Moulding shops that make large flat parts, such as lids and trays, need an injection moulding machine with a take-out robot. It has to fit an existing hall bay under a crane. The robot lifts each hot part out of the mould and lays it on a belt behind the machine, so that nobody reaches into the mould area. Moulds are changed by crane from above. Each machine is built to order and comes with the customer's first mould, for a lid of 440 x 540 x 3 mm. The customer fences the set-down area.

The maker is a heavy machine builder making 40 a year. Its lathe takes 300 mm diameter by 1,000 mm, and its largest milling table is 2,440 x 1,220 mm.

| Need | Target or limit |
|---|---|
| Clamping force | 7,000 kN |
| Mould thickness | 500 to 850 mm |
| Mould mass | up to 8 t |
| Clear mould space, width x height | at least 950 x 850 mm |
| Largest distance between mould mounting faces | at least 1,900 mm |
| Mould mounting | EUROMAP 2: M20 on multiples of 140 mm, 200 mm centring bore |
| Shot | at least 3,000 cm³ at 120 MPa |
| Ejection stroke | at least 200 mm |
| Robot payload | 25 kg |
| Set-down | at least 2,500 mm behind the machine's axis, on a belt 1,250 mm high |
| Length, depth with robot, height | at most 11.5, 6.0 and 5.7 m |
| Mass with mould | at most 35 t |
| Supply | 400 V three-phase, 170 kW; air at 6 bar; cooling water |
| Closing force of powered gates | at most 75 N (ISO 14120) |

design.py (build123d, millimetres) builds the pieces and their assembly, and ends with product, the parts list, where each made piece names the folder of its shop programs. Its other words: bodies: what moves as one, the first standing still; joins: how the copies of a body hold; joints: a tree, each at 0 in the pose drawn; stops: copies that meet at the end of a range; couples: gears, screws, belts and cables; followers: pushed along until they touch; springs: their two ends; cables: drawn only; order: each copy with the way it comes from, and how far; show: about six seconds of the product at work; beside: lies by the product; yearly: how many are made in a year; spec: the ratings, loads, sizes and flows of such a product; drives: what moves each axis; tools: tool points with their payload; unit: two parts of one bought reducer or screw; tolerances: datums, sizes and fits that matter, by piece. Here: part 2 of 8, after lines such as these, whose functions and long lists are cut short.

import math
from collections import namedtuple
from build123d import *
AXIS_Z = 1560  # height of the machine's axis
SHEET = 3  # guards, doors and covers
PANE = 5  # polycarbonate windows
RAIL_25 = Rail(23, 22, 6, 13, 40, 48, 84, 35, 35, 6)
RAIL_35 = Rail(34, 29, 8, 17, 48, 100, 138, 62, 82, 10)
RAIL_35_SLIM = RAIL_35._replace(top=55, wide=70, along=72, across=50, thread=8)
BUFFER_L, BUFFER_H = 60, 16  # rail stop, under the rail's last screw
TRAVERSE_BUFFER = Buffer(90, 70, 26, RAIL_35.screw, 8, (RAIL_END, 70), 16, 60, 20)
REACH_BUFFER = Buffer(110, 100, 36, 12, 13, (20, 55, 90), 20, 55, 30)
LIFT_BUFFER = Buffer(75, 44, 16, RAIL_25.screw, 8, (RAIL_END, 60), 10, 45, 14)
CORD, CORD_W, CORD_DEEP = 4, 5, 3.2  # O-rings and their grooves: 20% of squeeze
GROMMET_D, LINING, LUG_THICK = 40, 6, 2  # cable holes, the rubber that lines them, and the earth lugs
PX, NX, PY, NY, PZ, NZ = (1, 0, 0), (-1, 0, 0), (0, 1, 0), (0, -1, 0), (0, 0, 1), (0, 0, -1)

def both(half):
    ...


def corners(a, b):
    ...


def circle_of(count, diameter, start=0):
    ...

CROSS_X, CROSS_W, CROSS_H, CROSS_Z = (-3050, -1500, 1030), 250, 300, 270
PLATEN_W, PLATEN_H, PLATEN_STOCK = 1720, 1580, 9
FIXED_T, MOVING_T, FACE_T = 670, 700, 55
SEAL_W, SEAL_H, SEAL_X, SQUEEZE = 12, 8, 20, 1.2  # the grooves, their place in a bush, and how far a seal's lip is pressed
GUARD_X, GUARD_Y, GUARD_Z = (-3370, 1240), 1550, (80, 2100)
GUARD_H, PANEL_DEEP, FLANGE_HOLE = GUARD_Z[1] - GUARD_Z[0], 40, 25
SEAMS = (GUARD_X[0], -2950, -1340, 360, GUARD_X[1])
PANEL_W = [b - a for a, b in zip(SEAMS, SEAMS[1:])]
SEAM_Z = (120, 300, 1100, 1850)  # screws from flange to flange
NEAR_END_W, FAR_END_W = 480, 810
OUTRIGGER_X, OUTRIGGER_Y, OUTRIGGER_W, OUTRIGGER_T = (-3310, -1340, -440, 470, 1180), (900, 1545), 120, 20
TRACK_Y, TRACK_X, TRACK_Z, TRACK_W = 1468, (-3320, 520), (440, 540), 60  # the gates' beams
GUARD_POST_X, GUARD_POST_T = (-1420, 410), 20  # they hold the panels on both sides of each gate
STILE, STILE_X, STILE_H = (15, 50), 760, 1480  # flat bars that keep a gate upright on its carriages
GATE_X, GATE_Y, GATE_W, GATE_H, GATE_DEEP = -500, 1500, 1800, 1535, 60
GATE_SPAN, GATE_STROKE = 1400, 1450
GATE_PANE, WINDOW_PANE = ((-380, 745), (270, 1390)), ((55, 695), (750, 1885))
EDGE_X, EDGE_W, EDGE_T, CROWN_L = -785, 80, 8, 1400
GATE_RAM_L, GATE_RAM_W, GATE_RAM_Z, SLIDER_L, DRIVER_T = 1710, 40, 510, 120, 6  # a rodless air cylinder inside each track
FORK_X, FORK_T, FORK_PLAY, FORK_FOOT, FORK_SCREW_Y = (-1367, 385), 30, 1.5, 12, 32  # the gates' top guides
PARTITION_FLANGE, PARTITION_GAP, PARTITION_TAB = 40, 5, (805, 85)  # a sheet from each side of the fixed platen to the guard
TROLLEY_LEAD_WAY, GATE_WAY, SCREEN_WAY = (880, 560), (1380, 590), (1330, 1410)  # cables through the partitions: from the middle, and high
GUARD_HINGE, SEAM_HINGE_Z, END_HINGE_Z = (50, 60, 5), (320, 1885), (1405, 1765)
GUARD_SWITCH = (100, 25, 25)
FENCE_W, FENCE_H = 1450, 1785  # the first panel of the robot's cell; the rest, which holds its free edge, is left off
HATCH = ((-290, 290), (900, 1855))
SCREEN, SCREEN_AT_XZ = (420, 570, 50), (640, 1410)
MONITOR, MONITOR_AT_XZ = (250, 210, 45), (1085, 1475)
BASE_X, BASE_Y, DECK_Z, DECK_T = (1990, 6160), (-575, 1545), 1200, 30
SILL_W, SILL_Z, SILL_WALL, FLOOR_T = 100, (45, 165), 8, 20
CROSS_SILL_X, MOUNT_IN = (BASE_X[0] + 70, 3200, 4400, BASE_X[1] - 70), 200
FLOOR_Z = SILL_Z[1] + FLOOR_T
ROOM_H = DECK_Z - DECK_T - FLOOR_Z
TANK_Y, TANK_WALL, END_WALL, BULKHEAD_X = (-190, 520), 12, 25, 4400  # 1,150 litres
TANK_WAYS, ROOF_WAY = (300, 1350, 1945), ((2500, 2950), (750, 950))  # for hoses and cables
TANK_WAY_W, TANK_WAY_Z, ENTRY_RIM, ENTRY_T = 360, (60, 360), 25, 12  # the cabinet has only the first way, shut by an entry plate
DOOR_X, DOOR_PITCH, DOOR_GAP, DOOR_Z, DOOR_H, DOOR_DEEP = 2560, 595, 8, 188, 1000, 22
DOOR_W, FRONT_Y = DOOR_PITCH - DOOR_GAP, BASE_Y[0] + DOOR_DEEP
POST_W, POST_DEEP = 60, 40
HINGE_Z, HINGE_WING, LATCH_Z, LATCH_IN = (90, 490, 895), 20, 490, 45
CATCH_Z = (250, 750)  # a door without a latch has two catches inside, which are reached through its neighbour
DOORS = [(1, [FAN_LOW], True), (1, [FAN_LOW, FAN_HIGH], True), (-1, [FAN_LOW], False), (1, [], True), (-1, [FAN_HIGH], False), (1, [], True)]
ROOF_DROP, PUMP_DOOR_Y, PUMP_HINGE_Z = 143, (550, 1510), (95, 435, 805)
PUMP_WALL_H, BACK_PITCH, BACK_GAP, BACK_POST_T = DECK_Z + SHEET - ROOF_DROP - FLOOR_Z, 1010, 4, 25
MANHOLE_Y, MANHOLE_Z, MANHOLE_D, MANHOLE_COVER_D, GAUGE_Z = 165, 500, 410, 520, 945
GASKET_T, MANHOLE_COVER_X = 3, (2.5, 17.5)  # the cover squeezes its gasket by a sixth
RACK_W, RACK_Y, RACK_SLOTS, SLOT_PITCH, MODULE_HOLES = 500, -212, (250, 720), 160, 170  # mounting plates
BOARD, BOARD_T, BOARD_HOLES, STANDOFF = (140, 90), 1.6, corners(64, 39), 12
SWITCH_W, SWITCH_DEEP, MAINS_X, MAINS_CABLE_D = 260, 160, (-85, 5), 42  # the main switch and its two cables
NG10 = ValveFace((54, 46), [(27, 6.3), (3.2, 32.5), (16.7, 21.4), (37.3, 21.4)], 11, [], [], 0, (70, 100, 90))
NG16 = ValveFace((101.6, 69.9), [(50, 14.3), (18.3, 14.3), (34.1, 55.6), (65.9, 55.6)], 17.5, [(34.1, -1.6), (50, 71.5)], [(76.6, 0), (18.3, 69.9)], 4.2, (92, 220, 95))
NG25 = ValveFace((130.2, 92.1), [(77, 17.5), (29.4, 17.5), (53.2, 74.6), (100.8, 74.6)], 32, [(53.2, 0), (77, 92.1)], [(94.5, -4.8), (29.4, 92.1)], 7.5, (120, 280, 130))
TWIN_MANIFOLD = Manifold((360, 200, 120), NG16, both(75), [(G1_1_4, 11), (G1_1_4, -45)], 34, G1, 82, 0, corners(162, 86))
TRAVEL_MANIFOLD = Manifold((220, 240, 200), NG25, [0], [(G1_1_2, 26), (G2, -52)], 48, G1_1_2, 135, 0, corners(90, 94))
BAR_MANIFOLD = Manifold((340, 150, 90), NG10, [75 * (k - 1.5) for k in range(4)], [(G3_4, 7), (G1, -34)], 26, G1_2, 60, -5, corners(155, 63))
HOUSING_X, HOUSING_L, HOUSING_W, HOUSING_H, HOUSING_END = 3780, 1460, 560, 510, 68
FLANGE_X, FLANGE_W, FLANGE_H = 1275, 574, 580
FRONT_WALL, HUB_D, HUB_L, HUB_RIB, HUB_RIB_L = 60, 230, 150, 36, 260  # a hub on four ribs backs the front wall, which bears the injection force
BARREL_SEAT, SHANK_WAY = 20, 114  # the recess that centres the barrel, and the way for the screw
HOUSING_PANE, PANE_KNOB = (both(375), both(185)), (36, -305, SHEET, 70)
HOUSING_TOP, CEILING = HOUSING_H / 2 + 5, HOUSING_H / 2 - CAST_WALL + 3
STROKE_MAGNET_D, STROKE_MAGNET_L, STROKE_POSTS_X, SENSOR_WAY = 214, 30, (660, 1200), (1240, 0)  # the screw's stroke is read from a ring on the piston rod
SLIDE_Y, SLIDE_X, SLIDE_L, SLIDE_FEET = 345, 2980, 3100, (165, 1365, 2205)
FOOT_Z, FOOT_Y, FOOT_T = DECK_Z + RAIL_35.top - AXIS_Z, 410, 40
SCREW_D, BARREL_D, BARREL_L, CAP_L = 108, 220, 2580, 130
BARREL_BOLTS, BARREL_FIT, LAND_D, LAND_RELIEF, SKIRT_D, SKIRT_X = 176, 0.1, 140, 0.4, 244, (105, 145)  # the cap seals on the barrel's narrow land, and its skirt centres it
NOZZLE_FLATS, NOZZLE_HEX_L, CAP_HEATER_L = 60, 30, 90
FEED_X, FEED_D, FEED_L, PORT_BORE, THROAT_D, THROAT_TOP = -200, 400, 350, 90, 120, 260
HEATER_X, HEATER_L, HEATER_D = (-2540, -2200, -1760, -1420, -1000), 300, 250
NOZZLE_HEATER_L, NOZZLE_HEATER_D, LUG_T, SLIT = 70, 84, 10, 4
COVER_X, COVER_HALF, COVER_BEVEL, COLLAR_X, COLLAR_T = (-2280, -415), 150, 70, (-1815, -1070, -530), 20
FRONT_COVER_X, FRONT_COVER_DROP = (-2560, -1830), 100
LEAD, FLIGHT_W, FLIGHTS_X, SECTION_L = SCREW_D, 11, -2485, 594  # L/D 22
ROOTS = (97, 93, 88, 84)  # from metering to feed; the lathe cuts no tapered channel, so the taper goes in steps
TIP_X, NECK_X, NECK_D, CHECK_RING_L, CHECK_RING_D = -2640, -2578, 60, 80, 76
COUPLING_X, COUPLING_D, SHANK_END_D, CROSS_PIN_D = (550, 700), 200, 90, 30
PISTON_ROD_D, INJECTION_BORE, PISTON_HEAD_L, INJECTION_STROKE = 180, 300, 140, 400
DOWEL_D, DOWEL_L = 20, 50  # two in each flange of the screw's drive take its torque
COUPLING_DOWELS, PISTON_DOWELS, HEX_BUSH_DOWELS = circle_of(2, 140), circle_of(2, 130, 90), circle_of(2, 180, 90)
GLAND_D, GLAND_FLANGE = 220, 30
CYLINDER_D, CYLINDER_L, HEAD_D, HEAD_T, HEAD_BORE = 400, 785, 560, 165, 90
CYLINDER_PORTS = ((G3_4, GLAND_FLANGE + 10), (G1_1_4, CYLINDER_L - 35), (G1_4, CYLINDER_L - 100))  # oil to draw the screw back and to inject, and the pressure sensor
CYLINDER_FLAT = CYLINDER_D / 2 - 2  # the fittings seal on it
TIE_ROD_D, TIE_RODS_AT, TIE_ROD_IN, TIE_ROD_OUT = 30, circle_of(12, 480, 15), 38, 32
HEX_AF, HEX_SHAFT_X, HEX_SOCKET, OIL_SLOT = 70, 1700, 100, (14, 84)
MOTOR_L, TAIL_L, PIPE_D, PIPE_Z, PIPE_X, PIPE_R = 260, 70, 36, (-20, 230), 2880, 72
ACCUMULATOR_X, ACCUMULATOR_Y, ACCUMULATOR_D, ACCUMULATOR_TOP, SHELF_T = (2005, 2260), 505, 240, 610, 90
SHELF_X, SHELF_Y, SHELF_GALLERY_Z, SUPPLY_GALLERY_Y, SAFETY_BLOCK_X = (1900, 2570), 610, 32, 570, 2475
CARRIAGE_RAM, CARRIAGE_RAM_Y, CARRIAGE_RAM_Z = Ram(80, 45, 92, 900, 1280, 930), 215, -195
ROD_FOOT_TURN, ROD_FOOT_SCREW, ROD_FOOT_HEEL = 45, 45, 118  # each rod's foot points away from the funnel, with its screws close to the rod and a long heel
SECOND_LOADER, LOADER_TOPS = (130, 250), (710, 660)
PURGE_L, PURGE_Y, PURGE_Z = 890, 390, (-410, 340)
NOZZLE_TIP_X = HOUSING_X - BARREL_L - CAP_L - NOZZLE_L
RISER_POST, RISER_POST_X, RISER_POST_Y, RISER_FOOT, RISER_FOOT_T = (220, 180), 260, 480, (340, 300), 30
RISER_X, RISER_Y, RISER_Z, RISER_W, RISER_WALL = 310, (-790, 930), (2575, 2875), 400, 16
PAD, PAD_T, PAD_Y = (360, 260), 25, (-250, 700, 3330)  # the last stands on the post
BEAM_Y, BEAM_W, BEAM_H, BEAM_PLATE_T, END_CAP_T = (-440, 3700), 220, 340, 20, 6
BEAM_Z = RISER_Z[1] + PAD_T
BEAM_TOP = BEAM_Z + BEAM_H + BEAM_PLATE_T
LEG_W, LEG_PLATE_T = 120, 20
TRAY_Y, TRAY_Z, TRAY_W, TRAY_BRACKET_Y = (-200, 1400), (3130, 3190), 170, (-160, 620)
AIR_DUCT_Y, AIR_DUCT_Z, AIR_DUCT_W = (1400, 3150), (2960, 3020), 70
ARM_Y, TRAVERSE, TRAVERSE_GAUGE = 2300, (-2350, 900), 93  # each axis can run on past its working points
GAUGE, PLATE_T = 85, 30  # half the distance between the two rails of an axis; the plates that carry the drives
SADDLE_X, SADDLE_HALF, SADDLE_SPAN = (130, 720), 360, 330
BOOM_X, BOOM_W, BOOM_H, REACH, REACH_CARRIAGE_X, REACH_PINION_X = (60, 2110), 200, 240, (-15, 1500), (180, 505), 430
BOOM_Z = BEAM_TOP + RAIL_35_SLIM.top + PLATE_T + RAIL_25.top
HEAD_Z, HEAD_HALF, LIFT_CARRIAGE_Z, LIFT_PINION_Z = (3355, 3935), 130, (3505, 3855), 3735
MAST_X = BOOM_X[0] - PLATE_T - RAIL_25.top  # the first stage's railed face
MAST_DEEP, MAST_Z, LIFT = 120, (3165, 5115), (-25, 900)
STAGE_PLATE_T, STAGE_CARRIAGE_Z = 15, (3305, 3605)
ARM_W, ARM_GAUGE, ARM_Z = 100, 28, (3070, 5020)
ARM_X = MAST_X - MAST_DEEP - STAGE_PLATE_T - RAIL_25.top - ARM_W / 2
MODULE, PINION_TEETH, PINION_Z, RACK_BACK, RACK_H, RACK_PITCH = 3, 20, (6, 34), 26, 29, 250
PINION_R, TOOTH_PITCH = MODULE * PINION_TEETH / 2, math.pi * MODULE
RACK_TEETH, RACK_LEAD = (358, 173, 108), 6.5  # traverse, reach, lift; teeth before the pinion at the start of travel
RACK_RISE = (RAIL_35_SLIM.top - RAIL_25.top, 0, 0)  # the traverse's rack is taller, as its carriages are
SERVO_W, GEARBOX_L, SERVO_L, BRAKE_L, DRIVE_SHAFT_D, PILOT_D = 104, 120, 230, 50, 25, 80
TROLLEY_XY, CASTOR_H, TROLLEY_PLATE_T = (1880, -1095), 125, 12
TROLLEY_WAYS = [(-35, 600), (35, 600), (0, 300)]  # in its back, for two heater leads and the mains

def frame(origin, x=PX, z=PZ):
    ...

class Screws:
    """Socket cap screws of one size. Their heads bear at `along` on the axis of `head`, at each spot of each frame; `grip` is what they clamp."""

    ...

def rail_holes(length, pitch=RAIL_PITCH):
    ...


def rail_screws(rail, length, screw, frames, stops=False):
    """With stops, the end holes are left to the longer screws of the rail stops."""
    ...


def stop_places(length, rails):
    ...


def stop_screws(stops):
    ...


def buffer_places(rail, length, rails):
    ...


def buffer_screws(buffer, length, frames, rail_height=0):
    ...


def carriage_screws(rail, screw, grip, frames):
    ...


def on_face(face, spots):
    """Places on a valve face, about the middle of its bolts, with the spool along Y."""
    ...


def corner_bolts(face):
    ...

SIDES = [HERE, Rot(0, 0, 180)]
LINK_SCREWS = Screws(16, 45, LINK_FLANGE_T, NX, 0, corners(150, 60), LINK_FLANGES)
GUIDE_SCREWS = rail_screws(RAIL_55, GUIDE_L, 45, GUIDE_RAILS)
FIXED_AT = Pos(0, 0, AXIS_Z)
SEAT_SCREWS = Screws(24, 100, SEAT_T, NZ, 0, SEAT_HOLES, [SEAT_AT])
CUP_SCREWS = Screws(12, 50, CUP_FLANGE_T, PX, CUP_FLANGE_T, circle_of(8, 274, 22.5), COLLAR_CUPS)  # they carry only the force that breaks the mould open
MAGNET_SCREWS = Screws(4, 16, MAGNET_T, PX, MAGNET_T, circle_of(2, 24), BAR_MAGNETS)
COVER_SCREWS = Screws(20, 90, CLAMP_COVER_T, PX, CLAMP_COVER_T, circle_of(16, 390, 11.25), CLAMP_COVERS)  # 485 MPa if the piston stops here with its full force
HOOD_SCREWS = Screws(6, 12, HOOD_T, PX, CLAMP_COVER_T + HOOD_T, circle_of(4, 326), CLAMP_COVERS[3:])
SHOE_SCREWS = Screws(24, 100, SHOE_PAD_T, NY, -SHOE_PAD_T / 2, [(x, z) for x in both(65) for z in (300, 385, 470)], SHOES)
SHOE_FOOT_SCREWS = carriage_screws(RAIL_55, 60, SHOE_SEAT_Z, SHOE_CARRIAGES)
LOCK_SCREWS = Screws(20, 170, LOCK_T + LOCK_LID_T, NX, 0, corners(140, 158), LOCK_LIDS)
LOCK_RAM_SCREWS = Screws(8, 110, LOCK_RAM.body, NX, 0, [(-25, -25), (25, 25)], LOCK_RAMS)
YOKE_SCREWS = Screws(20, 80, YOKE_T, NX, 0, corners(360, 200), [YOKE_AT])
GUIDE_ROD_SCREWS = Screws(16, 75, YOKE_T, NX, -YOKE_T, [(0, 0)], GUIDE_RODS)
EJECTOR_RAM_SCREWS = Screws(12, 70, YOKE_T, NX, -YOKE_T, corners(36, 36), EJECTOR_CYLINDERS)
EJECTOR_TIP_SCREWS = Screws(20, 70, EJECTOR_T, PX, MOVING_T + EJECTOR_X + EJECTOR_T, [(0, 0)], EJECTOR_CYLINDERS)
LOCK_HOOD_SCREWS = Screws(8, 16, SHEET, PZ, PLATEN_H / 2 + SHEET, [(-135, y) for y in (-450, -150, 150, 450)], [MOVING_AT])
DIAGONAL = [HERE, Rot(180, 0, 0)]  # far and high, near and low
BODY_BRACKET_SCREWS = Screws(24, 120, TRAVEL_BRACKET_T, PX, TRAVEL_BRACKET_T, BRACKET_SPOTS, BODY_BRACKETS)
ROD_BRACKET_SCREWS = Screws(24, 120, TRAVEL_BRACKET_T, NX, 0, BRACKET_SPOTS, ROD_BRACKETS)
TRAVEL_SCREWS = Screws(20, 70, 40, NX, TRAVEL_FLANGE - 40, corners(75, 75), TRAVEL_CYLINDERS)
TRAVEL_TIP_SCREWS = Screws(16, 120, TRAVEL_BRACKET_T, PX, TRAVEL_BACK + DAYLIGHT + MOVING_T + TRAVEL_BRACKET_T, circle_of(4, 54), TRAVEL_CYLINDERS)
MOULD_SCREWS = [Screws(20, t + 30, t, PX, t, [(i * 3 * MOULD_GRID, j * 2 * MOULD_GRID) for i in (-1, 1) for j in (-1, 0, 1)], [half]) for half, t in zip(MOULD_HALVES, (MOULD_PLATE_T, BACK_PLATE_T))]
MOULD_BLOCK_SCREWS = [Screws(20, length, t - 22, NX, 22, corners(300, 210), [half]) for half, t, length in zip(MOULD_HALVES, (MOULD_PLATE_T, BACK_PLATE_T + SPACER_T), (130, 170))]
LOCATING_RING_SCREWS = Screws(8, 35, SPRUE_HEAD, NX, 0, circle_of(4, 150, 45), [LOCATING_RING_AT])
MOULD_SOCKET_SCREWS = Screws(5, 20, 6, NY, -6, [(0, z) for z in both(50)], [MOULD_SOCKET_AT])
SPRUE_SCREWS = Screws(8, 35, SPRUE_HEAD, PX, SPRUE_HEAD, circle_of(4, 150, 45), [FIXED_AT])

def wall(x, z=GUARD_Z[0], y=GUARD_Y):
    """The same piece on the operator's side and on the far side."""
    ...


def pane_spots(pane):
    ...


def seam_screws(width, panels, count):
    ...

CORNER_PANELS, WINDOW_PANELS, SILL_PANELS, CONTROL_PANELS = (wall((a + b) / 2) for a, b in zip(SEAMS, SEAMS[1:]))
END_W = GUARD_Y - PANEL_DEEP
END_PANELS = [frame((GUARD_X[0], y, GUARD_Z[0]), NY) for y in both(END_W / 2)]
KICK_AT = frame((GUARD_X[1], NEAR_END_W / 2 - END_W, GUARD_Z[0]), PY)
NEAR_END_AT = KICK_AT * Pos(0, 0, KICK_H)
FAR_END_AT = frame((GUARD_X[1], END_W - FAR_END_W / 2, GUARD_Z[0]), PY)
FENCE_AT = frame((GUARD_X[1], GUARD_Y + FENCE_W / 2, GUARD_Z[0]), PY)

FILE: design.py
SEAM_SCREWS = [seam_screws(PANEL_W[0], CORNER_PANELS[:1], 4), seam_screws(PANEL_W[1], WINDOW_PANELS[:1], 2), seam_screws(PANEL_W[1], WINDOW_PANELS[1:], 4),
               seam_screws(PANEL_W[2], SILL_PANELS, 2), seam_screws(PANEL_W[3], CONTROL_PANELS[1:], 2), seam_screws(END_W, END_PANELS[1:], 4)]
KICK_SCREWS = Screws(6, 12, SHEET, PZ, SHEET, [(x, FLANGE_HOLE) for x in both(160)], [NEAR_END_AT])
OUTRIGGERS = [place * Rot(0, 0, 180) for x in OUTRIGGER_X for place in wall(x, GUARD_Z[0] - OUTRIGGER_T, 0)]
PANEL_FOOT_SPOTS, END_FOOT_Y = [(x, GUARD_Y - FLANGE_HOLE) for x in both(35)], (1250, 1400)
PANEL_FOOT_SCREWS = Screws(8, 12, SHEET, PZ, OUTRIGGER_T + SHEET, PANEL_FOOT_SPOTS, OUTRIGGERS)
END_FOOT_SCREWS = Screws(8, 12, SHEET, PZ, GUARD_Z[0] + SHEET, [(s * y, FLANGE_HOLE) for s in (-1, 1) for y in END_FOOT_Y], [frame((x, 0, 0), way) for x, way in zip(GUARD_X, (NY, PY))])
FENCE_SHOE_AT = FENCE_AT * Pos(FENCE_W / 2 - 100, FLANGE_HOLE, -OUTRIGGER_T)
FENCE_SHOE_SCREWS = Screws(8, 12, SHEET, PZ, OUTRIGGER_T + SHEET, [(x, 0) for x in both(40)], [FENCE_SHOE_AT])
FENCE_SCREWS = Screws(6, 12, SHEET, PX, SHEET - FENCE_W / 2, [(FLANGE_HOLE, z) for z in (300, 900, 1600)], [FENCE_AT])
INNER_FOOT_Y = 1160
GUARD_FEET = [Pos(x, y, 0) for x in OUTRIGGER_X for y in both(TRACK_Y)] + [Pos(OUTRIGGER_X[-1], y, 0) for y in both(INNER_FOOT_Y)] + [Pos(FENCE_SHOE_AT.position.X, FENCE_SHOE_AT.position.Y, 0)]
GUSSETS = [Pos(x, y, GUARD_Z[1]) * Rot(0, 0, 90 * k) for k, (x, y) in enumerate([(GUARD_X[0], -GUARD_Y), (GUARD_X[1], -GUARD_Y), (GUARD_X[1], GUARD_Y), (GUARD_X[0], GUARD_Y)])]
GUSSET_SCREWS = Screws(6, 12, SHEET, PZ, SHEET, [(FLANGE_HOLE, 90), (FLANGE_HOLE, 220), (90, FLANGE_HOLE), (220, FLANGE_HOLE)], GUSSETS)
HOSE_BRACKET_AT = Pos(GUARD_X[0], -1020, GUARD_Z[1])
HOSE_BRACKET_SCREWS = Screws(6, 12, SHEET, PZ, SHEET, [(FLANGE_HOLE, y) for y in both(80)], [HOSE_BRACKET_AT])
WINDOW_SCREWS = Screws(5, 8, PANE, PY, SHEET + PANE, pane_spots(WINDOW_PANE), WINDOW_PANELS)
HATCH_SCREWS = Screws(5, 8, SHEET, NY, -SHEET, pane_spots(HATCH), [FAR_END_AT])
STOP_BOX_AT = FAR_END_AT * Pos(-350, 0, 1635)
STOP_BOX_SCREWS = Screws(5, 10, SHEET, PY, SHEET, [(0, z) for z in both(30)], [STOP_BOX_AT])
SCREEN_AT, MONITOR_AT = (Pos(x, -GUARD_Y, z) for x, z in (SCREEN_AT_XZ, MONITOR_AT_XZ))
SCREEN_SCREWS = Screws(6, 12, SHEET, PY, SHEET, corners(150, 220), [SCREEN_AT])
MONITOR_SCREWS = Screws(5, 10, SHEET, PY, SHEET, corners(50, 50), [MONITOR_AT])  # VESA 100

TRACK_POSTS = [frame((x, y, GUARD_Z[0]), PZ, PX) for x in (-3285, *OUTRIGGER_X[1:4]) for y in both(TRACK_Y)]
TRACKS = [Pos(TRACK_X[0], y, sum(TRACK_Z) / 2) for y in both(TRACK_Y)]
GUARD_POSTS = [Pos(x, 0, 0) * turn for x in GUARD_POST_X for turn in SIDES[::-1]]
GUARD_POST_SCREWS = Screws(8, 16, SHEET, PZ, GUARD_Z[1], [(0, GUARD_Y - FLANGE_HOLE)], GUARD_POSTS)
OVERRUN = RAIL_25.long / 2 + BUFFER_L  # from a carriage's middle to the end of its rail, at the stop
GATE_RAIL_L = GATE_SPAN + GATE_STROKE + 2 * OVERRUN
GATE_RAILS = [Pos(GATE_X + GATE_SPAN / 2 + OVERRUN - GATE_RAIL_L, y, TRACK_Z[1]) for y in both(TRACK_Y)]
GATE_RAIL_SCREWS = rail_screws(RAIL_25, GATE_RAIL_L, 20, GATE_RAILS, stops=True)
GATE_STOPS = stop_places(GATE_RAIL_L, GATE_RAILS)
GATE_STOP_SCREWS = stop_screws(GATE_STOPS)
GATES = wall(GATE_X, TRACK_Z[1] + RAIL_25.top, GATE_Y)
GATE_CARRIAGES = [Pos(GATE_X + x, y, TRACK_Z[1]) for y in both(TRACK_Y) for x in both(GATE_SPAN / 2)]
GATE_CARRIAGE_SCREWS = carriage_screws(RAIL_25, 25, SHEET + STILE[0], GATE_CARRIAGES)
GATE_FEET = [carriage * Pos(0, 0, RAIL_25.top + SHEET) * turn for carriage, turn in zip(GATE_CARRIAGES, 2 * SIDES[::-1])]
GATE_STILES = [gate * Pos(way * x, SHEET, SHEET + STILE[0]) for gate, way in zip(GATES, (1, -1)) for x in both(STILE_X)]
GATE_PANE_SCREWS = Screws(5, 8, PANE, PY, SHEET + PANE, pane_spots(GATE_PANE), GATES)
GATE_EDGES = [gate * Pos(EDGE_X, 0, GATE_H / 2) for gate in GATES]
GATE_EDGE_SCREWS = Screws(5, 10, SHEET, PY, SHEET, [(0, z) for z in (-600, 0, 600)], GATE_EDGES)
GATE_CROWNS = [gate * Pos(-CROWN_L / 2, GATE_DEEP / 2, GATE_H + GATE_DEEP / 2) for gate in GATES]
GATE_CROWN_SCREWS = Screws(6, 12, SHEET, NZ, -GATE_DEEP / 2 - SHEET, [(x, 0) for x in (100, CROWN_L - 100)], GATE_CROWNS)
GATE_SWITCHES = [Pos(GATE_X + GATE_W / 2 + 50, y, TRACK_Z[1]) for y in both(TRACK_Y)]
GATE_SWITCH_SCREWS = Screws(5, 20, 12, PZ, 12, [(x, 0) for x in (10, 35)], GATE_SWITCHES)
GATE_RAMS = wall(GATE_X - GATE_STROKE / 2, GATE_RAM_Z, TRACK_Y - TRACK_W / 2)
GATE_RAM_SCREWS = Screws(6, 55, GATE_RAM_W, PY, GATE_RAM_W, [(x, 0) for x in both(GATE_RAM_L / 2 - 15)], GATE_RAMS)
GATE_SLIDERS = wall(GATE_X, GATE_RAM_Z, TRACK_Y - TRACK_W / 2)
SLIDER_TOP = GATES[0].position.Z - DRIVER_T - GATE_RAM_Z
SLIDER_SCREWS = Screws(5, 20, DRIVER_T, PZ, SLIDER_TOP + DRIVER_T, [(x, GATE_RAM_W / 2) for x in both(25)], GATE_SLIDERS)
DRIVER_SCREWS = Screws(6, 10, SHEET, PZ, SHEET, [(x, 35) for x in both(25)], GATES)
GATE_FORKS = [Pos(x, 0, GUARD_Z[1]) * turn * Pos(0, GATE_Y, 0) for x in FORK_X for turn in SIDES[::-1]]
FORK_SCREWS = Screws(5, 20, FORK_FOOT, PZ, FORK_FOOT, [(x, FORK_SCREW_Y) for x in both(7)], GATE_FORKS)
PARTITION_AT = Pos(FIXED_T, 0, 0)
PARTITION_SCREWS = Screws(8, 20, SHEET, PX, SHEET, [(y, AXIS_Z + z) for y, z in corners(PARTITION_TAB[0] + 20, PARTITION_TAB[1] - 25)], [PARTITION_AT])
PARTITION_WALL_SCREWS = Screws(6, 6, SHEET, PY, 2 * SHEET, [(0, z) for z in (200, 800, 1250, 1980)], wall(FIXED_T + FLANGE_HOLE, 0))
PARTITION_WAYS = {-1: [(TROLLEY_LEAD_WAY[0] + y, TROLLEY_LEAD_WAY[1]) for y, _ in TROLLEY_WAYS[:2]] + [SCREEN_WAY, GATE_WAY], 1: [GATE_WAY]}
PARTITION_GROMMETS = [PARTITION_AT * Pos(0, side * y, z) for side, ways in PARTITION_WAYS.items() for y, z in ways]
END_POST_AT = frame((GUARD_X[1], NEAR_END_W - END_W + POST_W / 2, GUARD_Z[0]), PY)
END_POST_SCREWS = Screws(6, 12, SHEET, NX, NEAR_END_W / 2 - SHEET, [(FLANGE_HOLE, z) for z in (*SEAM_Z[:2], 700, SEAM_Z[-1])], [KICK_AT])
GUARD_HINGES = [Pos(SEAMS[1], -GUARD_Y, z) for z in SEAM_HINGE_Z] + [frame((GUARD_X[1], NEAR_END_W - END_W, z), PY) for z in END_HINGE_Z]
GUARD_HINGE_SCREWS = Screws(5, 10, GUARD_HINGE[2], NY, -GUARD_HINGE[2], corners(17, 18), GUARD_HINGES)
# One switch sees the near gate open, the other the purge guard on its platen
GUARD_SWITCHES = [Pos(-2790, FLANGE_HOLE - GUARD_Y, GUARD_Z[1]), frame((FIXED_T + 20, -PURGE_Y, AXIS_Z + PURGE_Z[0] + 35), PZ, NY)]
GUARD_SWITCH_SCREWS = Screws(6, 30, GUARD_SWITCH[2], PZ, GUARD_SWITCH[2], [(x, 0) for x in (0, 40)], GUARD_SWITCHES)

# ---- Injection base
SILL_Y = (BASE_Y[0] + SILL_W / 2, sum(BASE_Y) / 2, BASE_Y[1] - SILL_W / 2)
SILLS = [Pos(BASE_X[0], y, sum(SILL_Z) / 2) for y in SILL_Y]
CROSS_SILL_L = SILL_Y[1] - SILL_Y[0] - SILL_W
CROSS_SILLS = [frame((x, y + s * SILL_W / 2, sum(SILL_Z) / 2), (0, s, 0)) for x in CROSS_SILL_X for y, s in zip(SILL_Y[::2], (1, -1))]
BASE_MOUNTS = [sill * Pos(MOUNT_IN, 0, -sum(SILL_Z) / 2) for sill in CROSS_SILLS]
FLOOR_AT, DECK_AT = Pos(BASE_X[0], 0, SILL_Z[1]), Pos(BASE_X[0], 0, DECK_Z - DECK_T)
TANK_WALLS = [Pos(BASE_X[0] + END_WALL, y, FLOOR_Z) for y in (TANK_Y[0], TANK_Y[1] - TANK_WALL)]
LINK_WALL_AT, BULKHEAD_AT, MANHOLE_WALL_AT = (Pos(x, 0, FLOOR_Z) for x in (BASE_X[0], BULKHEAD_X, BASE_X[1] - END_WALL))
DOOR_LINES = [DOOR_X + k * DOOR_PITCH for k in range(len(DOORS) + 1)]
DOOR_POSTS = [Pos(x, FRONT_Y, FLOOR_Z) for x in DOOR_LINES]
PUMP_POSTS = [frame((BASE_X[1] - DOOR_DEEP, y, FLOOR_Z), PY) for y in PUMP_DOOR_Y]
FRONT_W = DOOR_X - DOOR_GAP / 2 - BASE_X[0]
FRONT_AT = Pos(BASE_X[0] + FRONT_W / 2, BASE_Y[0], DOOR_Z)
EYE_AT = Pos(2190, FRONT_Y + 20, DECK_Z)
CABINET_DOORS = [Pos(x + DOOR_PITCH / 2, BASE_Y[0], DOOR_Z) for x in DOOR_LINES[:-1]]
PUMP_DOOR_W = PUMP_DOOR_Y[1] - PUMP_DOOR_Y[0] - DOOR_GAP
PUMP_DOOR_AT = frame((BASE_X[1], sum(PUMP_DOOR_Y) / 2, DOOR_Z), PY)
HINGE_LINES = sorted({k + (side > 0) for k, (side, _, _) in enumerate(DOORS)})
PUMP_HINGES = [PUMP_DOOR_AT * Pos((PUMP_DOOR_W + DOOR_GAP) / 2, 0, z) for z in PUMP_HINGE_Z]
HINGES = [Pos(DOOR_LINES[k], BASE_Y[0], DOOR_Z + z) for k in HINGE_LINES for z in HINGE_Z] + PUMP_HINGES
HINGE_POST_SCREWS = Screws(5, 35, DOOR_DEEP + 6, NY, -6, [(0, 0)], HINGES)
WINGS = [door * Pos(side * (DOOR_PITCH / 2 - HINGE_WING), 0, z) for door, (side, _, _) in zip(CABINET_DOORS, DOORS) for z in HINGE_Z]
HINGE_WING_SCREWS = Screws(5, 10, 6, NY, -6, [(0, 0)], WINGS + [hinge * Pos(-HINGE_WING, 0, 0) for hinge in PUMP_HINGES])
FANS = [door * Pos(0, 0, z) for door, (_, fans, _) in zip(CABINET_DOORS, DOORS) for z in fans]
FAN_SCREWS = Screws(4, 10, 5, NY, -5, corners(129, 129), FANS)
LATCHES = [door * Pos(LATCH_IN - DOOR_W / 2, 0, LATCH_Z) for door, (_, _, latch) in zip(CABINET_DOORS, DOORS) if latch] + [PUMP_DOOR_AT * Pos(LATCH_IN - PUMP_DOOR_W / 2, 0, LATCH_Z)]
LATCH_NUTS = [latch * frame((0, SHEET, 0), PZ, PY) for latch in LATCHES]
TONGUE_SCREWS = Screws(6, 12, 4, PY, DOOR_DEEP + POST_DEEP + 4, [(0, 0)], LATCHES)
CATCHES = [door * Pos(DOOR_W / 2 - LATCH_IN, 0, z) for door, (_, _, latch) in zip(CABINET_DOORS, DOORS) if not latch for z in CATCH_Z]
CATCH_SCREWS = Screws(5, 8, 5, PY, SHEET + 5, [(0, z) for z in both(22)], CATCHES)
BACK_POSTS = [Pos(BASE_X[0] + SHEET + POST_W / 2 + k * BACK_PITCH, BASE_Y[1] - SHEET, FLOOR_Z) * Rot(0, 0, 180) for k in range(5)]
BACK_PANELS = [post * Pos(-BACK_PITCH / 2, -SHEET, 0) for post in BACK_POSTS[:-1]]
SIDE_PANEL_W = BASE_Y[1] - SHEET - BACK_POST_T - TANK_Y[1]
SIDE_PANEL_AT = frame((BASE_X[0], TANK_Y[1] + SIDE_PANEL_W / 2, FLOOR_Z), NY)
BACK_HOLES, SKIRT_HOLE_Z = [(x, z) for x in both(16) for z in (60, 435, 810)], PUMP_WALL_H + 60
BACK_PANEL_SCREWS = Screws(6, 10, SHEET, NY, 0, [(math.copysign(BACK_PITCH / 2, x) - x, z) for x, z in BACK_HOLES], BACK_PANELS)  # each panel comes off from outside
SKIRT_SCREWS = Screws(6, 10, SHEET, NY, -SHEET, [(0, SKIRT_HOLE_Z)], BACK_POSTS)
ROOF_AT = Pos(BASE_X[0], 0, DECK_Z + SHEET)
ROOF_SCREWS = Screws(6, 12, SHEET, PZ, 0, [(85 + 800 * k, TANK_Y[1] - 25) for k in range(6)], [ROOF_AT])
MANHOLE_AT = Pos(BASE_X[1], MANHOLE_Y, MANHOLE_Z)
MANHOLE_SCREWS = Screws(12, 30, MANHOLE_COVER_X[1], PX, MANHOLE_COVER_X[1], circle_of(12, 470, 15), [MANHOLE_AT])
GAUGE_AT = Pos(BASE_X[1], MANHOLE_Y, GAUGE_Z)
GAUGE_SCREWS = Screws(12, 30, 18, PX, 18, circle_of(6, 165), [GAUGE_AT])

RACKS = [Pos(DOOR_LINES[k] + DOOR_PITCH / 2, RACK_Y, FLOOR_Z) for k in (0, 1, 2, 4)]
RACK_FOOT_SCREWS = Screws(8, 12, SHEET, PZ, SHEET, [(x, -35) for x in both(235)], RACKS)
RACK_HEAD_SCREWS = Screws(8, 16, SHEET, NZ, ROOM_H - SHEET, [(x, -35) for x in both(235)], RACKS)


def slot(rack, column, row):
    return RACKS[rack] * Pos(column * SLOT_PITCH, -SHEET, RACK_SLOTS[row])


CONTROLLER_AT, SAFETY_AT, SUPPLY_AT = (slot(0, column, 1) for column in (-1, 0, 1))
SERVO_DRIVES = [slot(1, column, 1) for column in (-1, 0, 1)]
HEATER_RELAYS = [slot(2, column, 1) for column in (-1, 0, 1)]
INVERTER_AT, FUSES_AT, CONTACTOR_AT, STARTER_AT = slot(3, 0, 1), slot(3, -1, 0), slot(3, 0, 0), slot(3, 1, 0)
MAIN_SWITCH_AT = frame((BASE_X[0] + END_WALL, -350, 800), PY)  # its handle is on the base's end
SWITCH_SCREWS = Screws(6, 16, 4, NY, -4, [(0, z) for z in both(MODULE_HOLES)], [MAIN_SWITCH_AT])
SWITCH_HANDLE_SCREWS = Screws(5, 20, 10, PY, END_WALL + 10, corners(48, 48), [MAIN_SWITCH_AT])
ENTRY_AT = TANK_WALLS[0] * Pos(TANK_WAYS[0], 0, sum(TANK_WAY_Z) / 2)
ENTRY_HALF = (TANK_WAY_W / 2 + ENTRY_RIM, (TANK_WAY_Z[1] - TANK_WAY_Z[0]) / 2 + ENTRY_RIM)
ENTRY_SCREWS = Screws(6, 20, ENTRY_T, NY, -ENTRY_T, corners(*(half - 15 for half in ENTRY_HALF)), [ENTRY_AT])
MODULE_SCREWS = Screws(6, 12, 4, NY, -4, [(0, z) for z in both(MODULE_HOLES)],
                       [CONTROLLER_AT, SAFETY_AT, SUPPLY_AT, *SERVO_DRIVES, *HEATER_RELAYS, INVERTER_AT, FUSES_AT, CONTACTOR_AT, STARTER_AT])
BOARDS = [slot(rack, column, 0) * frame((0, -STANDOFF, 0), PX, NY) for rack, column in ((0, -1), (0, 0), (0, 1), (1, -1), (1, 0))]
STANDOFFS = [board * Pos(x, y, -STANDOFF) for board in BOARDS for x, y in BOARD_HOLES]
BOARD_SCREWS = Screws(3, 6, BOARD_T, PZ, BOARD_T, BOARD_HOLES, BOARDS)

PUMP_AT, BOOSTER_AT, COOLER_AT, FILTER_AT = (Pos(x, y, FLOOR_Z) for x, y in ((4750, 1050), (3500, 1250), (2550, 1300), (5850, 750)))
PUMP_SCREWS = Screws(20, 55, 30, PZ, 30, corners(210, 260), [PUMP_AT])
BOOSTER_SCREWS = Screws(10, 30, 15, PZ, 15, corners(88, 120), [BOOSTER_AT])
COOLER_SCREWS = Screws(12, 30, 10, PZ, 10, corners(300, 125), [COOLER_AT])
FILTER_SCREWS = Screws(12, 30, 15, PZ, 15, corners(90, 90), [FILTER_AT])
VALVE_BEAM_TOP = CROSS_Z + CROSS_H / 2
MANIFOLDS = [Pos(3450, 750, FLOOR_Z), Pos(2900, 750, FLOOR_Z), frame((CROSS_X[-1], 150, VALVE_BEAM_TOP), PY), frame((CROSS_X[-1], -560, VALVE_BEAM_TOP), NY)]
MANIFOLD_KINDS = [TWIN_MANIFOLD, TWIN_MANIFOLD, TRAVEL_MANIFOLD, BAR_MANIFOLD]
MANIFOLD_SCREWS = [Screws(12, kind.size[2] + 20, kind.size[2], PZ, kind.size[2], kind.bolts, [at]) for kind, at in zip(MANIFOLD_KINDS, MANIFOLDS)]
STATIONS = [(kind, at * Pos(x, 0, kind.size[2])) for kind, at in zip(MANIFOLD_KINDS, MANIFOLDS) for x in kind.stations]
VALVES = [at for _, at in STATIONS]  # screw, carriage, ejector, locks, travel, and one for each bar
VALVE_SCREWS = [Screws(10, 60, 45, PZ, 45, corner_bolts(NG16), VALVES[:4]), Screws(6, 55, 45, PZ, 45, on_face(NG16, NG16.middle), VALVES[:4])]
TRAVEL_VALVE_SCREWS = Screws(12, 60, 42, PZ, 42, corner_bolts(NG25) + on_face(NG25, NG25.middle), VALVES[4:5])
BAR_VALVE_SCREWS = Screws(6, 40, 30, PZ, 30, corner_bolts(NG10), VALVES[5:])
SHUT_OFF_AT, BAR_CHECK_AT = (at * frame((-kind.size[0] / 2, kind.galleries[0][1], kind.gallery_z), NX) for kind, at in zip(MANIFOLD_KINDS[2:], MANIFOLDS[2:]))
BREATHER_AT = Pos(4500, 440, DECK_Z)
MAINS_GLANDS = [Pos(*tuple((MAIN_SWITCH_AT * Pos(x, -SWITCH_DEEP - 9, 0)).position)[:2], FLOOR_Z) for x in MAINS_X]
# Earth lugs: in the cabinet, on the clamp's bed, on the injection unit and in the trolley
EARTH_LUGS = [frame((4850, -400, FLOOR_Z), NX), Pos(CROSS_X[-1], 620, VALVE_BEAM_TOP), frame((HOUSING_X + FLANGE_X + 90, 220, AXIS_Z + FLANGE_H / 2), PY),
              Pos(*TROLLEY_XY, CASTOR_H + TROLLEY_PLATE_T)]
EARTH_SCREWS = Screws(8, 12, LUG_THICK, PZ, LUG_THICK, [(0, 0)], EARTH_LUGS)

# ---- Injection unit
UNIT_AT = Pos(HOUSING_X, 0, AXIS_Z)


def along_unit(x):
    return UNIT_AT * Pos(x, 0, 0)


SLIDES = [Pos(SLIDE_X, y, DECK_Z) for y in both(SLIDE_Y)]
SLIDE_SCREWS = rail_screws(RAIL_35, SLIDE_L, 30, SLIDES)
SLIDE_CARRIAGES = [Pos(HOUSING_X + x, y, DECK_Z) for x in SLIDE_FEET for y in both(SLIDE_Y)]
SLIDE_FOOT_SCREWS = carriage_screws(RAIL_35, 50, FOOT_T - 2, SLIDE_CARRIAGES)
BARREL_AT, CAP_AT, NOZZLE_AT = along_unit(-BARREL_L), along_unit(-BARREL_L - CAP_L), along_unit(NOZZLE_TIP_X - HOUSING_X)
BARREL_SCREWS = Screws(24, 180, HUB_L - BARREL_SEAT, PX, HUB_L, circle_of(8, BARREL_BOLTS, 22.5), [UNIT_AT])
CAP_SCREWS = Screws(24, 180, CAP_L, NX, 0, circle_of(12, BARREL_BOLTS, 15), [CAP_AT])  # they leave 280 MPa on the land against 134 in the melt
FEED_AT = along_unit(-FEED_L)
FEED_SCREWS = Screws(20, 90, FRONT_WALL, PX, FRONT_WALL, circle_of(4, 310, 45), [UNIT_AT])
HEAT_SHIELD_AT = along_unit(-FEED_L - 50)
HEAT_SHIELD_SCREWS = Screws(12, 70, 50, NX, 0, circle_of(4, 360, 0), [HEAT_SHIELD_AT])
THROAT_AT = UNIT_AT * frame((FEED_X, 0, 0), PZ, NX)
LOADERS_AT = UNIT_AT * Pos(FEED_X, 0, THROAT_TOP)
LOADER_SCREWS = Screws(10, 30, 12, PZ, 12, corners(72, 72), [LOADERS_AT])
LOADER_HEADS = [LOADERS_AT * Pos(*spot, top) for spot, top in zip(((0, 0), SECOND_LOADER), LOADER_TOPS)]
HEATERS = [along_unit(x) for x in HEATER_X]
NOZZLE_HEATER_AT, CAP_HEATER_AT = NOZZLE_AT * Pos(85, 0, 0), CAP_AT * Pos(10, 0, 0)
HEATER_SCREWS = Screws(6, 25, LUG_T + SLIT, NY, -LUG_T - SLIT / 2, [(x, HEATER_D / 2 + 9) for x in (60, HEATER_L - 60)], HEATERS)
CAP_HEATER_SCREWS = Screws(6, 25, LUG_T + SLIT, NY, -LUG_T - SLIT / 2, [(CAP_HEATER_L / 2, HEATER_D / 2 + 9)], [CAP_HEATER_AT])

NOZZLE_HEATER_SCREWS = Screws(6, 25, LUG_T + SLIT, NY, -LUG_T - SLIT / 2, [(NOZZLE_HEATER_L / 2, NOZZLE_HEATER_D / 2 + 9)], [NOZZLE_HEATER_AT])
COLLARS = [along_unit(x) for x in COLLAR_X]
COLLAR_SET_SCREWS = [collar * frame((COLLAR_T / 2, 0, -BARREL_D / 2 - 30), PX, NZ) for collar in COLLARS]
BARREL_COVER_SCREWS = Screws(6, 12, SHEET, PZ, COVER_HALF, [(COLLAR_T / 2, y) for y in both(50)], COLLARS)
FRONT_COVER_SCREWS = Screws(6, 12, SHEET, PZ, COVER_HALF + SHEET, [(x, y) for x in (COVER_X[0] + 40, FRONT_COVER_X[1] - 40) for y in both(50)], [UNIT_AT])
HOUSING_PANES = [along_unit(FLANGE_X - HOUSING_PANE[0][1] - 5) * turn * Pos(0, -HOUSING_W / 2 - SHEET - PANE, 0) for turn in DIAGONAL]
HOUSING_PANE_SCREWS = Screws(6, 16, PANE, NY, SHEET, [(x, z) for x in (-350, 0, 350) for z in both(167)], HOUSING_PANES)
PANE_KNOB_NUTS = [pane * frame((PANE_KNOB[1], SHEET + PANE, PANE_KNOB[3]), PZ, PY) for pane in HOUSING_PANES]
STROKE_SENSOR_SCREWS = Screws(8, 65, HOUSING_TOP + SHEET - CEILING, PZ, HOUSING_TOP + SHEET, [(x, 0) for x in STROKE_POSTS_X], [UNIT_AT])
SIDE_COVER_AT = UNIT_AT * frame((350, -HOUSING_W / 2, 0), NY)
SIDE_COVER_SCREWS = Screws(12, 50, 30, PX, 30, circle_of(8, 165, 22.5), [SIDE_COVER_AT])
TIP_AT, CHECK_RING_AT = along_unit(TIP_X), along_unit(FLIGHTS_X - CHECK_RING_L)
SCREW_SECTIONS = [along_unit(FLIGHTS_X + k * SECTION_L) * Rot(360 * k * SECTION_L / LEAD % 360, 0, 0) for k in range(len(ROOTS))]
SHANK_X = FLIGHTS_X + len(SCREW_SECTIONS) * SECTION_L
SHANK_AT, COUPLING_AT, PISTON_AT = along_unit(SHANK_X), along_unit(COUPLING_X[0]), along_unit(COUPLING_X[1])
COUPLING_L = COUPLING_X[1] - COUPLING_X[0]
CROSS_PIN_AT = COUPLING_AT * frame((COUPLING_L / 2, -COUPLING_D / 2 + 10, 0), PX, PY)
COUPLING_SCREWS = Screws(16, 180, COUPLING_L, NX, 0, circle_of(6, 140, 30), [COUPLING_AT])
GLAND_AT = along_unit(HOUSING_L) * Rot(0, 0, 180)
PISTON_L = HOUSING_L + GLAND_FLANGE + PISTON_HEAD_L - COUPLING_X[1]
PISTON_HEAD_AT = PISTON_AT * Pos(PISTON_L - PISTON_HEAD_L, 0, 0)
PISTON_HEAD_SCREWS = Screws(16, 150, PISTON_HEAD_L - 20, PX, PISTON_HEAD_L - 20, circle_of(8, 135, 22.5), [PISTON_HEAD_AT])
PISTON_SEAL_AT = PISTON_HEAD_AT * Pos((PISTON_HEAD_L - SEAL_W) / 2, 0, 0)
GLAND_SEAL_AT = along_unit(HOUSING_L - SEAL_X - SEAL_W)  # it opens toward the oil
HEX_BUSH_AT = PISTON_AT * Pos(PISTON_L, 0, 0)
HEX_BUSH_L = CYLINDER_L - GLAND_FLANGE - PISTON_HEAD_L - INJECTION_STROKE  # the head of the cylinder stops it
HEX_BUSH_SCREWS = Screws(16, 55, 30, PX, 30, [spot for k, spot in enumerate(circle_of(8, 180)) if k % 4 != 2], [HEX_BUSH_AT])
DOWELS = [at * frame((-DOWEL_L / 2, y, z), PY, PX) for at, spots in ((PISTON_AT, COUPLING_DOWELS), (PISTON_HEAD_AT, PISTON_DOWELS), (HEX_BUSH_AT, HEX_BUSH_DOWELS)) for y, z in spots]
ROD_RING_AT, GLAND_RING_AT = PISTON_HEAD_AT * Pos(CORD_DEEP - CORD / 2, 0, 0), GLAND_AT * Pos(-GLAND_FLANGE / 2, 0, 0)
MOTOR_X = HOUSING_L + CYLINDER_L + HEAD_T
CYLINDER_AT, HEAD_AT, MOTOR_AT, HEX_SHAFT_AT = (along_unit(x) for x in (HOUSING_L, HOUSING_L + CYLINDER_L, MOTOR_X, HEX_SHAFT_X))
HEAD_RINGS = [HEAD_AT * Pos(x, 0, 0) for x in (CORD_DEEP - CORD / 2, HEAD_T - CORD_DEEP + CORD / 2)]
PRESSURE_SENSOR_AT = CYLINDER_AT * frame((CYLINDER_PORTS[2][1], CYLINDER_FLAT, 0), PY)
TIE_ROD_L = TIE_ROD_IN + CYLINDER_L + HEAD_T + TIE_ROD_OUT
TIE_RODS = [UNIT_AT * Pos(HOUSING_L - TIE_ROD_IN, y, z) for y, z in TIE_RODS_AT]
TIE_ROD_NUTS = [MOTOR_AT * frame((0, y, z), PY, PX) for y, z in TIE_RODS_AT]
HEAD_FEET = [along_unit(SLIDE_FEET[2]) * turn for turn in SIDES]
MOTOR_SCREWS = Screws(20, 70, 40, PX, 40, corners(130, 120) + [(0, -177), (177, 0)], [MOTOR_AT])
HEX_SHAFT_SCREWS = Screws(16, 160, MOTOR_L - HEX_SOCKET - 25, PX, MOTOR_L - 25, [(0, 0)], [MOTOR_AT])  # a bonded seal under its head is left off
TAIL_SCREWS = Screws(12, 90, TAIL_L, PX, MOTOR_L + TAIL_L, corners(75, 60), [MOTOR_AT])
SHELF_AT = UNIT_AT * Pos(0, 0, FOOT_Z)
ACCUMULATORS = [SHELF_AT * frame((x, ACCUMULATOR_Y, SHELF_T), PZ, NX) for x in ACCUMULATOR_X]
SAFETY_BLOCK_AT = SHELF_AT * Pos(SAFETY_BLOCK_X, ACCUMULATOR_Y, SHELF_T)
SAFETY_BLOCK_SCREWS = Screws(12, 50, 25, PZ, 25, corners(60, 70), [SAFETY_BLOCK_AT])
SHELF_PLUGS = [SHELF_AT * frame((x, ACCUMULATOR_Y, SHELF_GALLERY_Z), way) for x, way in zip(SHELF_X, (NX, PX))]
SHELF_CHECK_AT = SHELF_AT * frame((SHELF_X[0], SUPPLY_GALLERY_Y, SHELF_GALLERY_Z), NX)
TERMINAL_BOX_AT = UNIT_AT * Pos(FLANGE_X + 90, 0, FLANGE_H / 2)
TERMINAL_BOX_SCREWS = Screws(8, 25, 10, PZ, 10, corners(40, 150), [TERMINAL_BOX_AT])
CARRIAGE_CYLINDERS = [UNIT_AT * Pos(0, y, CARRIAGE_RAM_Z) * Rot(turn, 0, 0) * Rot(0, 0, 180) for y, turn in zip(both(CARRIAGE_RAM_Y), (0, 180))]
CARRIAGE_RAM_SCREWS = Screws(12, 50, 25, PX, 25, corners(42, 42), CARRIAGE_CYLINDERS)
CARRIAGE_RODS = [cylinder * Rot(turn, 0, 0) for cylinder, turn in zip(CARRIAGE_CYLINDERS, both(ROD_FOOT_TURN))]
CARRIAGE_TIP_SCREWS = Screws(20, 70, 40, NX, HOUSING_X - FIXED_T - 40, [(ROD_FOOT_SCREW, z) for z in both(45)], CARRIAGE_RODS)
PURGE_H = PURGE_Z[1] - PURGE_Z[0]
PURGE_SIDES = [FIXED_AT * Pos(FIXED_T + PURGE_L / 2, 0, sum(PURGE_Z) / 2) * Rot(turn, 0, 0) * Pos(0, -PURGE_Y, -PURGE_H / 2) for turn in (0, 180)]
PURGE_PANE = (both(PURGE_L / 2 - 45), (45, PURGE_H - 45))
PURGE_SCREWS = Screws(8, 20, SHEET, PX, SHEET - PURGE_L / 2, [(FLANGE_HOLE, z) for z in (60, PURGE_H - 60)], PURGE_SIDES)
PURGE_PANE_SCREWS = Screws(5, 8, PANE, PY, SHEET + PANE, pane_spots(PURGE_PANE), PURGE_SIDES)
PURGE_END_AT, PURGE_TOP_AT = FIXED_AT * Pos(FIXED_T + PURGE_L, 0, 0), FIXED_AT * Pos(FIXED_T + PURGE_L / 2, 0, PURGE_Z[1])
PURGE_END_SCREWS = Screws(6, 12, SHEET, PX, PURGE_L / 2 + SHEET, [(FLANGE_HOLE, z) for z in (60, PURGE_H - 60)], PURGE_SIDES)
PURGE_TOP_SCREWS = Screws(6, 12, SHEET, PZ, SHEET, corners(350, PURGE_Y - FLANGE_HOLE), [PURGE_TOP_AT])

# ---- Robot
RISER_FEET = [Pos(RISER_POST_X, y, AXIS_Z + PLATEN_H / 2) for y in both(RISER_POST_Y)]
RISER_POSTS = [foot * Pos(0, 0, RISER_FOOT_T) for foot in RISER_FEET]
RISER_GUSSETS = [post * Rot(0, 0, 90 * k) * Pos(RISER_POST[k % 2] / 2, 0, 0) for k in range(4) for post in RISER_POSTS]
RISER_POST_H = RISER_Z[0] - AXIS_Z - PLATEN_H / 2 - RISER_FOOT_T
RISER_SCREWS = Screws(20, 55, RISER_FOOT_T, PZ, RISER_FOOT_T, corners(140, 122), RISER_FEET)
RISER_AT = frame((RISER_X, RISER_Y[0], sum(RISER_Z) / 2), PY)
RISER_CAPS = [frame((RISER_X, y, sum(RISER_Z) / 2), PX, way) for y, way in zip(RISER_Y, (NY, PY))]
PADS = [Pos(RISER_X, y, RISER_Z[1]) for y in PAD_Y]
PAD_SCREWS = Screws(16, 45, PAD_T, PZ, PAD_T, corners(148, 90), PADS)
BEAM_AT = frame((RISER_X, BEAM_Y[0], BEAM_Z + BEAM_H / 2), PY)
BEAM_PLATE_AT = Pos(RISER_X, 0, BEAM_Z + BEAM_H)
BEAM_CAPS = [frame((RISER_X, y, BEAM_Z + BEAM_H / 2), PX, way) for y, way in zip(BEAM_Y, (NY, PY))]
BUMPER_AT = Pos(RISER_X, BEAM_Y[0] - END_CAP_T, BEAM_TOP - 50)
BUMPER_SCREWS = Screws(6, 16, 10, NY, -10, [(x, -60) for x in both(70)], [BUMPER_AT])
LEG_FOOT_AT, LEG_AT, LEG_CAP_AT = (Pos(RISER_X, PAD_Y[2], z) for z in (0, LEG_PLATE_T, RISER_Z[1] - LEG_PLATE_T))
TRAY_AT = Pos(RISER_X + BEAM_W / 2, 0, 0)
TRAY_SCREWS, AIR_DUCT_SCREWS = (Screws(8, 16, SHEET, PX, SHEET, [(y[0] + v, z[1] + 20) for v in rail_holes(y[1] - y[0], 540)], [TRAY_AT]) for y, z in ((TRAY_Y, TRAY_Z), (AIR_DUCT_Y, AIR_DUCT_Z)))
TRAY_BRACKETS = [TRAY_AT * Pos(0, y, TRAY_Z[0]) for y in TRAY_BRACKET_Y]
BEAM_SOCKET_AT, AIR_UNIT_AT = TRAY_AT * Pos(0, 1685, 3150), Pos(RISER_X + 70, 2760, BEAM_Z)
BEAM_SOCKET_SCREWS = Screws(5, 20, 6, PX, 6, corners(50, 45), [BEAM_SOCKET_AT])
AIR_UNIT_SCREWS = Screws(6, 16, 6, NZ, -6, [(0, y) for y in both(125)], [AIR_UNIT_AT])

# Each axis has a frame on the face that carries its rack: x along the rack, z out of that face, the pinion on the origin, the rack toward -y.
TRAVERSE_DRIVE = frame((RISER_X, ARM_Y + 190, BEAM_TOP + RACK_RISE[0]), PY)
REACH_DRIVE = frame((REACH_PINION_X, ARM_Y - BOOM_W / 2, BOOM_Z + 35), NX, NY)
LIFT_DRIVE = frame((MAST_X, ARM_Y, LIFT_PINION_Z), PZ, PX)
DRIVES = [TRAVERSE_DRIVE, REACH_DRIVE, LIFT_DRIVE]
RACK_STARTS = (round(-TRAVERSE[0] / TOOTH_PITCH) + RACK_LEAD, RACK_TEETH[1] - RACK_LEAD, RACK_LEAD)
GEAR_RACKS = [drive * Pos(-teeth * TOOTH_PITCH, -PINION_R, 0) for drive, teeth in zip(DRIVES, RACK_STARTS)]
RACK_SCREWS = [Screws(8, 40 + rise, RACK_H + rise, PZ, RACK_H, [(x, 10.5 - RACK_BACK) for x in rail_holes(teeth * TOOTH_PITCH, RACK_PITCH)], [rack]) for rack, teeth, rise in zip(GEAR_RACKS, RACK_TEETH, RACK_RISE)]
GEARBOX_Z = RAIL_25.top + PLATE_T
GEARBOXES = [drive * Pos(0, 0, GEARBOX_Z) for drive in DRIVES]
SERVOS = [gearbox * Pos(0, 0, GEARBOX_L) * Rot(0, 0, 180) for gearbox in GEARBOXES]
GEARBOX_SCREWS = Screws(8, 25, 10, PZ, 10, corners(42, 42), GEARBOXES)
SERVO_SCREWS = Screws(8, 20, 10, PZ, 10, corners(42, 42), SERVOS)
DRIVE_KEYS = [drive * Pos(0, DRIVE_SHAFT_D / 2 - 4, sum(PINION_Z) / 2) for drive in DRIVES]

TRAVERSE_OVERRUN, LIFT_OVERRUN = (rail.long / 2 + buffer.out + buffer.long for rail, buffer in ((RAIL_35_SLIM, TRAVERSE_BUFFER), (RAIL_25, LIFT_BUFFER)))
TRAVERSE_RAIL_L = SADDLE_SPAN + TRAVERSE[1] - TRAVERSE[0] + 2 * TRAVERSE_OVERRUN
TRAVERSE_RAILS = [frame((RISER_X + x, ARM_Y + TRAVERSE[0] - SADDLE_SPAN / 2 - TRAVERSE_OVERRUN, BEAM_TOP), PY) for x in both(TRAVERSE_GAUGE)]
TRAVERSE_CARRIAGES = [frame((RISER_X + x, ARM_Y + y, BEAM_TOP), PY) for x in both(TRAVERSE_GAUGE) for y in both(SADDLE_SPAN / 2)]
TRAVERSE_BUFFERS = buffer_places(RAIL_35_SLIM, TRAVERSE_RAIL_L, TRAVERSE_RAILS)
REACH_RAIL_L = REACH_CARRIAGE_X[1] - REACH_CARRIAGE_X[0] + REACH[1] - REACH[0] + 2 * OVERRUN
REACH_RAILS = [frame((REACH_CARRIAGE_X[0] + REACH[0] - OVERRUN, ARM_Y + y, BOOM_Z), PX, NZ) for y in both(GAUGE)]
REACH_CARRIAGES = [frame((x, ARM_Y + y, BOOM_Z), PX, NZ) for y in both(GAUGE) for x in REACH_CARRIAGE_X]
LIFT_RAIL_L = LIFT_CARRIAGE_Z[1] - LIFT_CARRIAGE_Z[0] + LIFT[1] - LIFT[0] + 2 * LIFT_OVERRUN
LIFT_RAILS = [frame((MAST_X, ARM_Y + y, LIFT_CARRIAGE_Z[0] + LIFT[0] - LIFT_OVERRUN), PZ, PX) for y in both(GAUGE)]
LIFT_CARRIAGES = [frame((MAST_X, ARM_Y + y, z), PZ, PX) for y in both(GAUGE) for z in LIFT_CARRIAGE_Z]
ARM_RAIL_L = STAGE_CARRIAGE_Z[1] - STAGE_CARRIAGE_Z[0] + LIFT[1] - LIFT[0] + 2 * LIFT_OVERRUN
ARM_RAILS = [frame((ARM_X + ARM_W / 2, ARM_Y + y, STAGE_CARRIAGE_Z[0] + LIFT[0] - LIFT_OVERRUN), PZ, PX) for y in both(ARM_GAUGE)]
ARM_CARRIAGES = [frame((ARM_X + ARM_W / 2, ARM_Y + y, z), PZ, PX) for y in both(ARM_GAUGE) for z in STAGE_CARRIAGE_Z]
LIFT_GUIDES = [(LIFT_RAIL_L, LIFT_RAILS), (ARM_RAIL_L, ARM_RAILS)]
ROBOT_RAIL_SCREWS = [rail_screws(RAIL_35_SLIM, TRAVERSE_RAIL_L, 35, TRAVERSE_RAILS, stops=True), rail_screws(RAIL_25, REACH_RAIL_L, 25, REACH_RAILS),
                     *(rail_screws(RAIL_25, length, 25, rails, stops=True) for length, rails in LIFT_GUIDES)]
REACH_BUFFERS = [frame((end - travel, ARM_Y, BOOM_Z - RAIL_25.top), way) * Pos(-REACH_BUFFER.long - REACH_BUFFER.out, 0, 0) for end, travel, way in zip(BOOM_X, REACH, (NX, PX))]
LIFT_BUFFERS = [buffer_places(RAIL_25, length, rails) for length, rails in LIFT_GUIDES]
ROBOT_STOP_SCREWS = [buffer_screws(TRAVERSE_BUFFER, 65, TRAVERSE_BUFFERS, RAIL_35_SLIM.height), buffer_screws(REACH_BUFFER, 50, REACH_BUFFERS),
                     *(buffer_screws(LIFT_BUFFER, 40, buffers, RAIL_25.height) for buffers in LIFT_BUFFERS)]
ROBOT_CARRIAGE_SCREWS = [carriage_screws(RAIL_35_SLIM, 30, PLATE_T - 11, TRAVERSE_CARRIAGES), *(carriage_screws(RAIL_25, 30, PLATE_T - 7, carriages) for carriages in (REACH_CARRIAGES, LIFT_CARRIAGES))]
ARM_CARRIAGE_SCREWS = carriage_screws(RAIL_25, 16, STAGE_PLATE_T - 6.5, ARM_CARRIAGES)

SADDLE_AT = Pos(0, ARM_Y, BEAM_TOP + RAIL_35_SLIM.top)
SADDLE_TOP = BEAM_TOP + RAIL_35_SLIM.top + PLATE_T
REACH_BRACKET_SCREWS = Screws(8, 35, PLATE_T - 9, NZ, 9, [(REACH_PINION_X + x, -BOOM_W / 2 - RAIL_25.top - PLATE_T / 2) for x in both(70)], [SADDLE_AT])
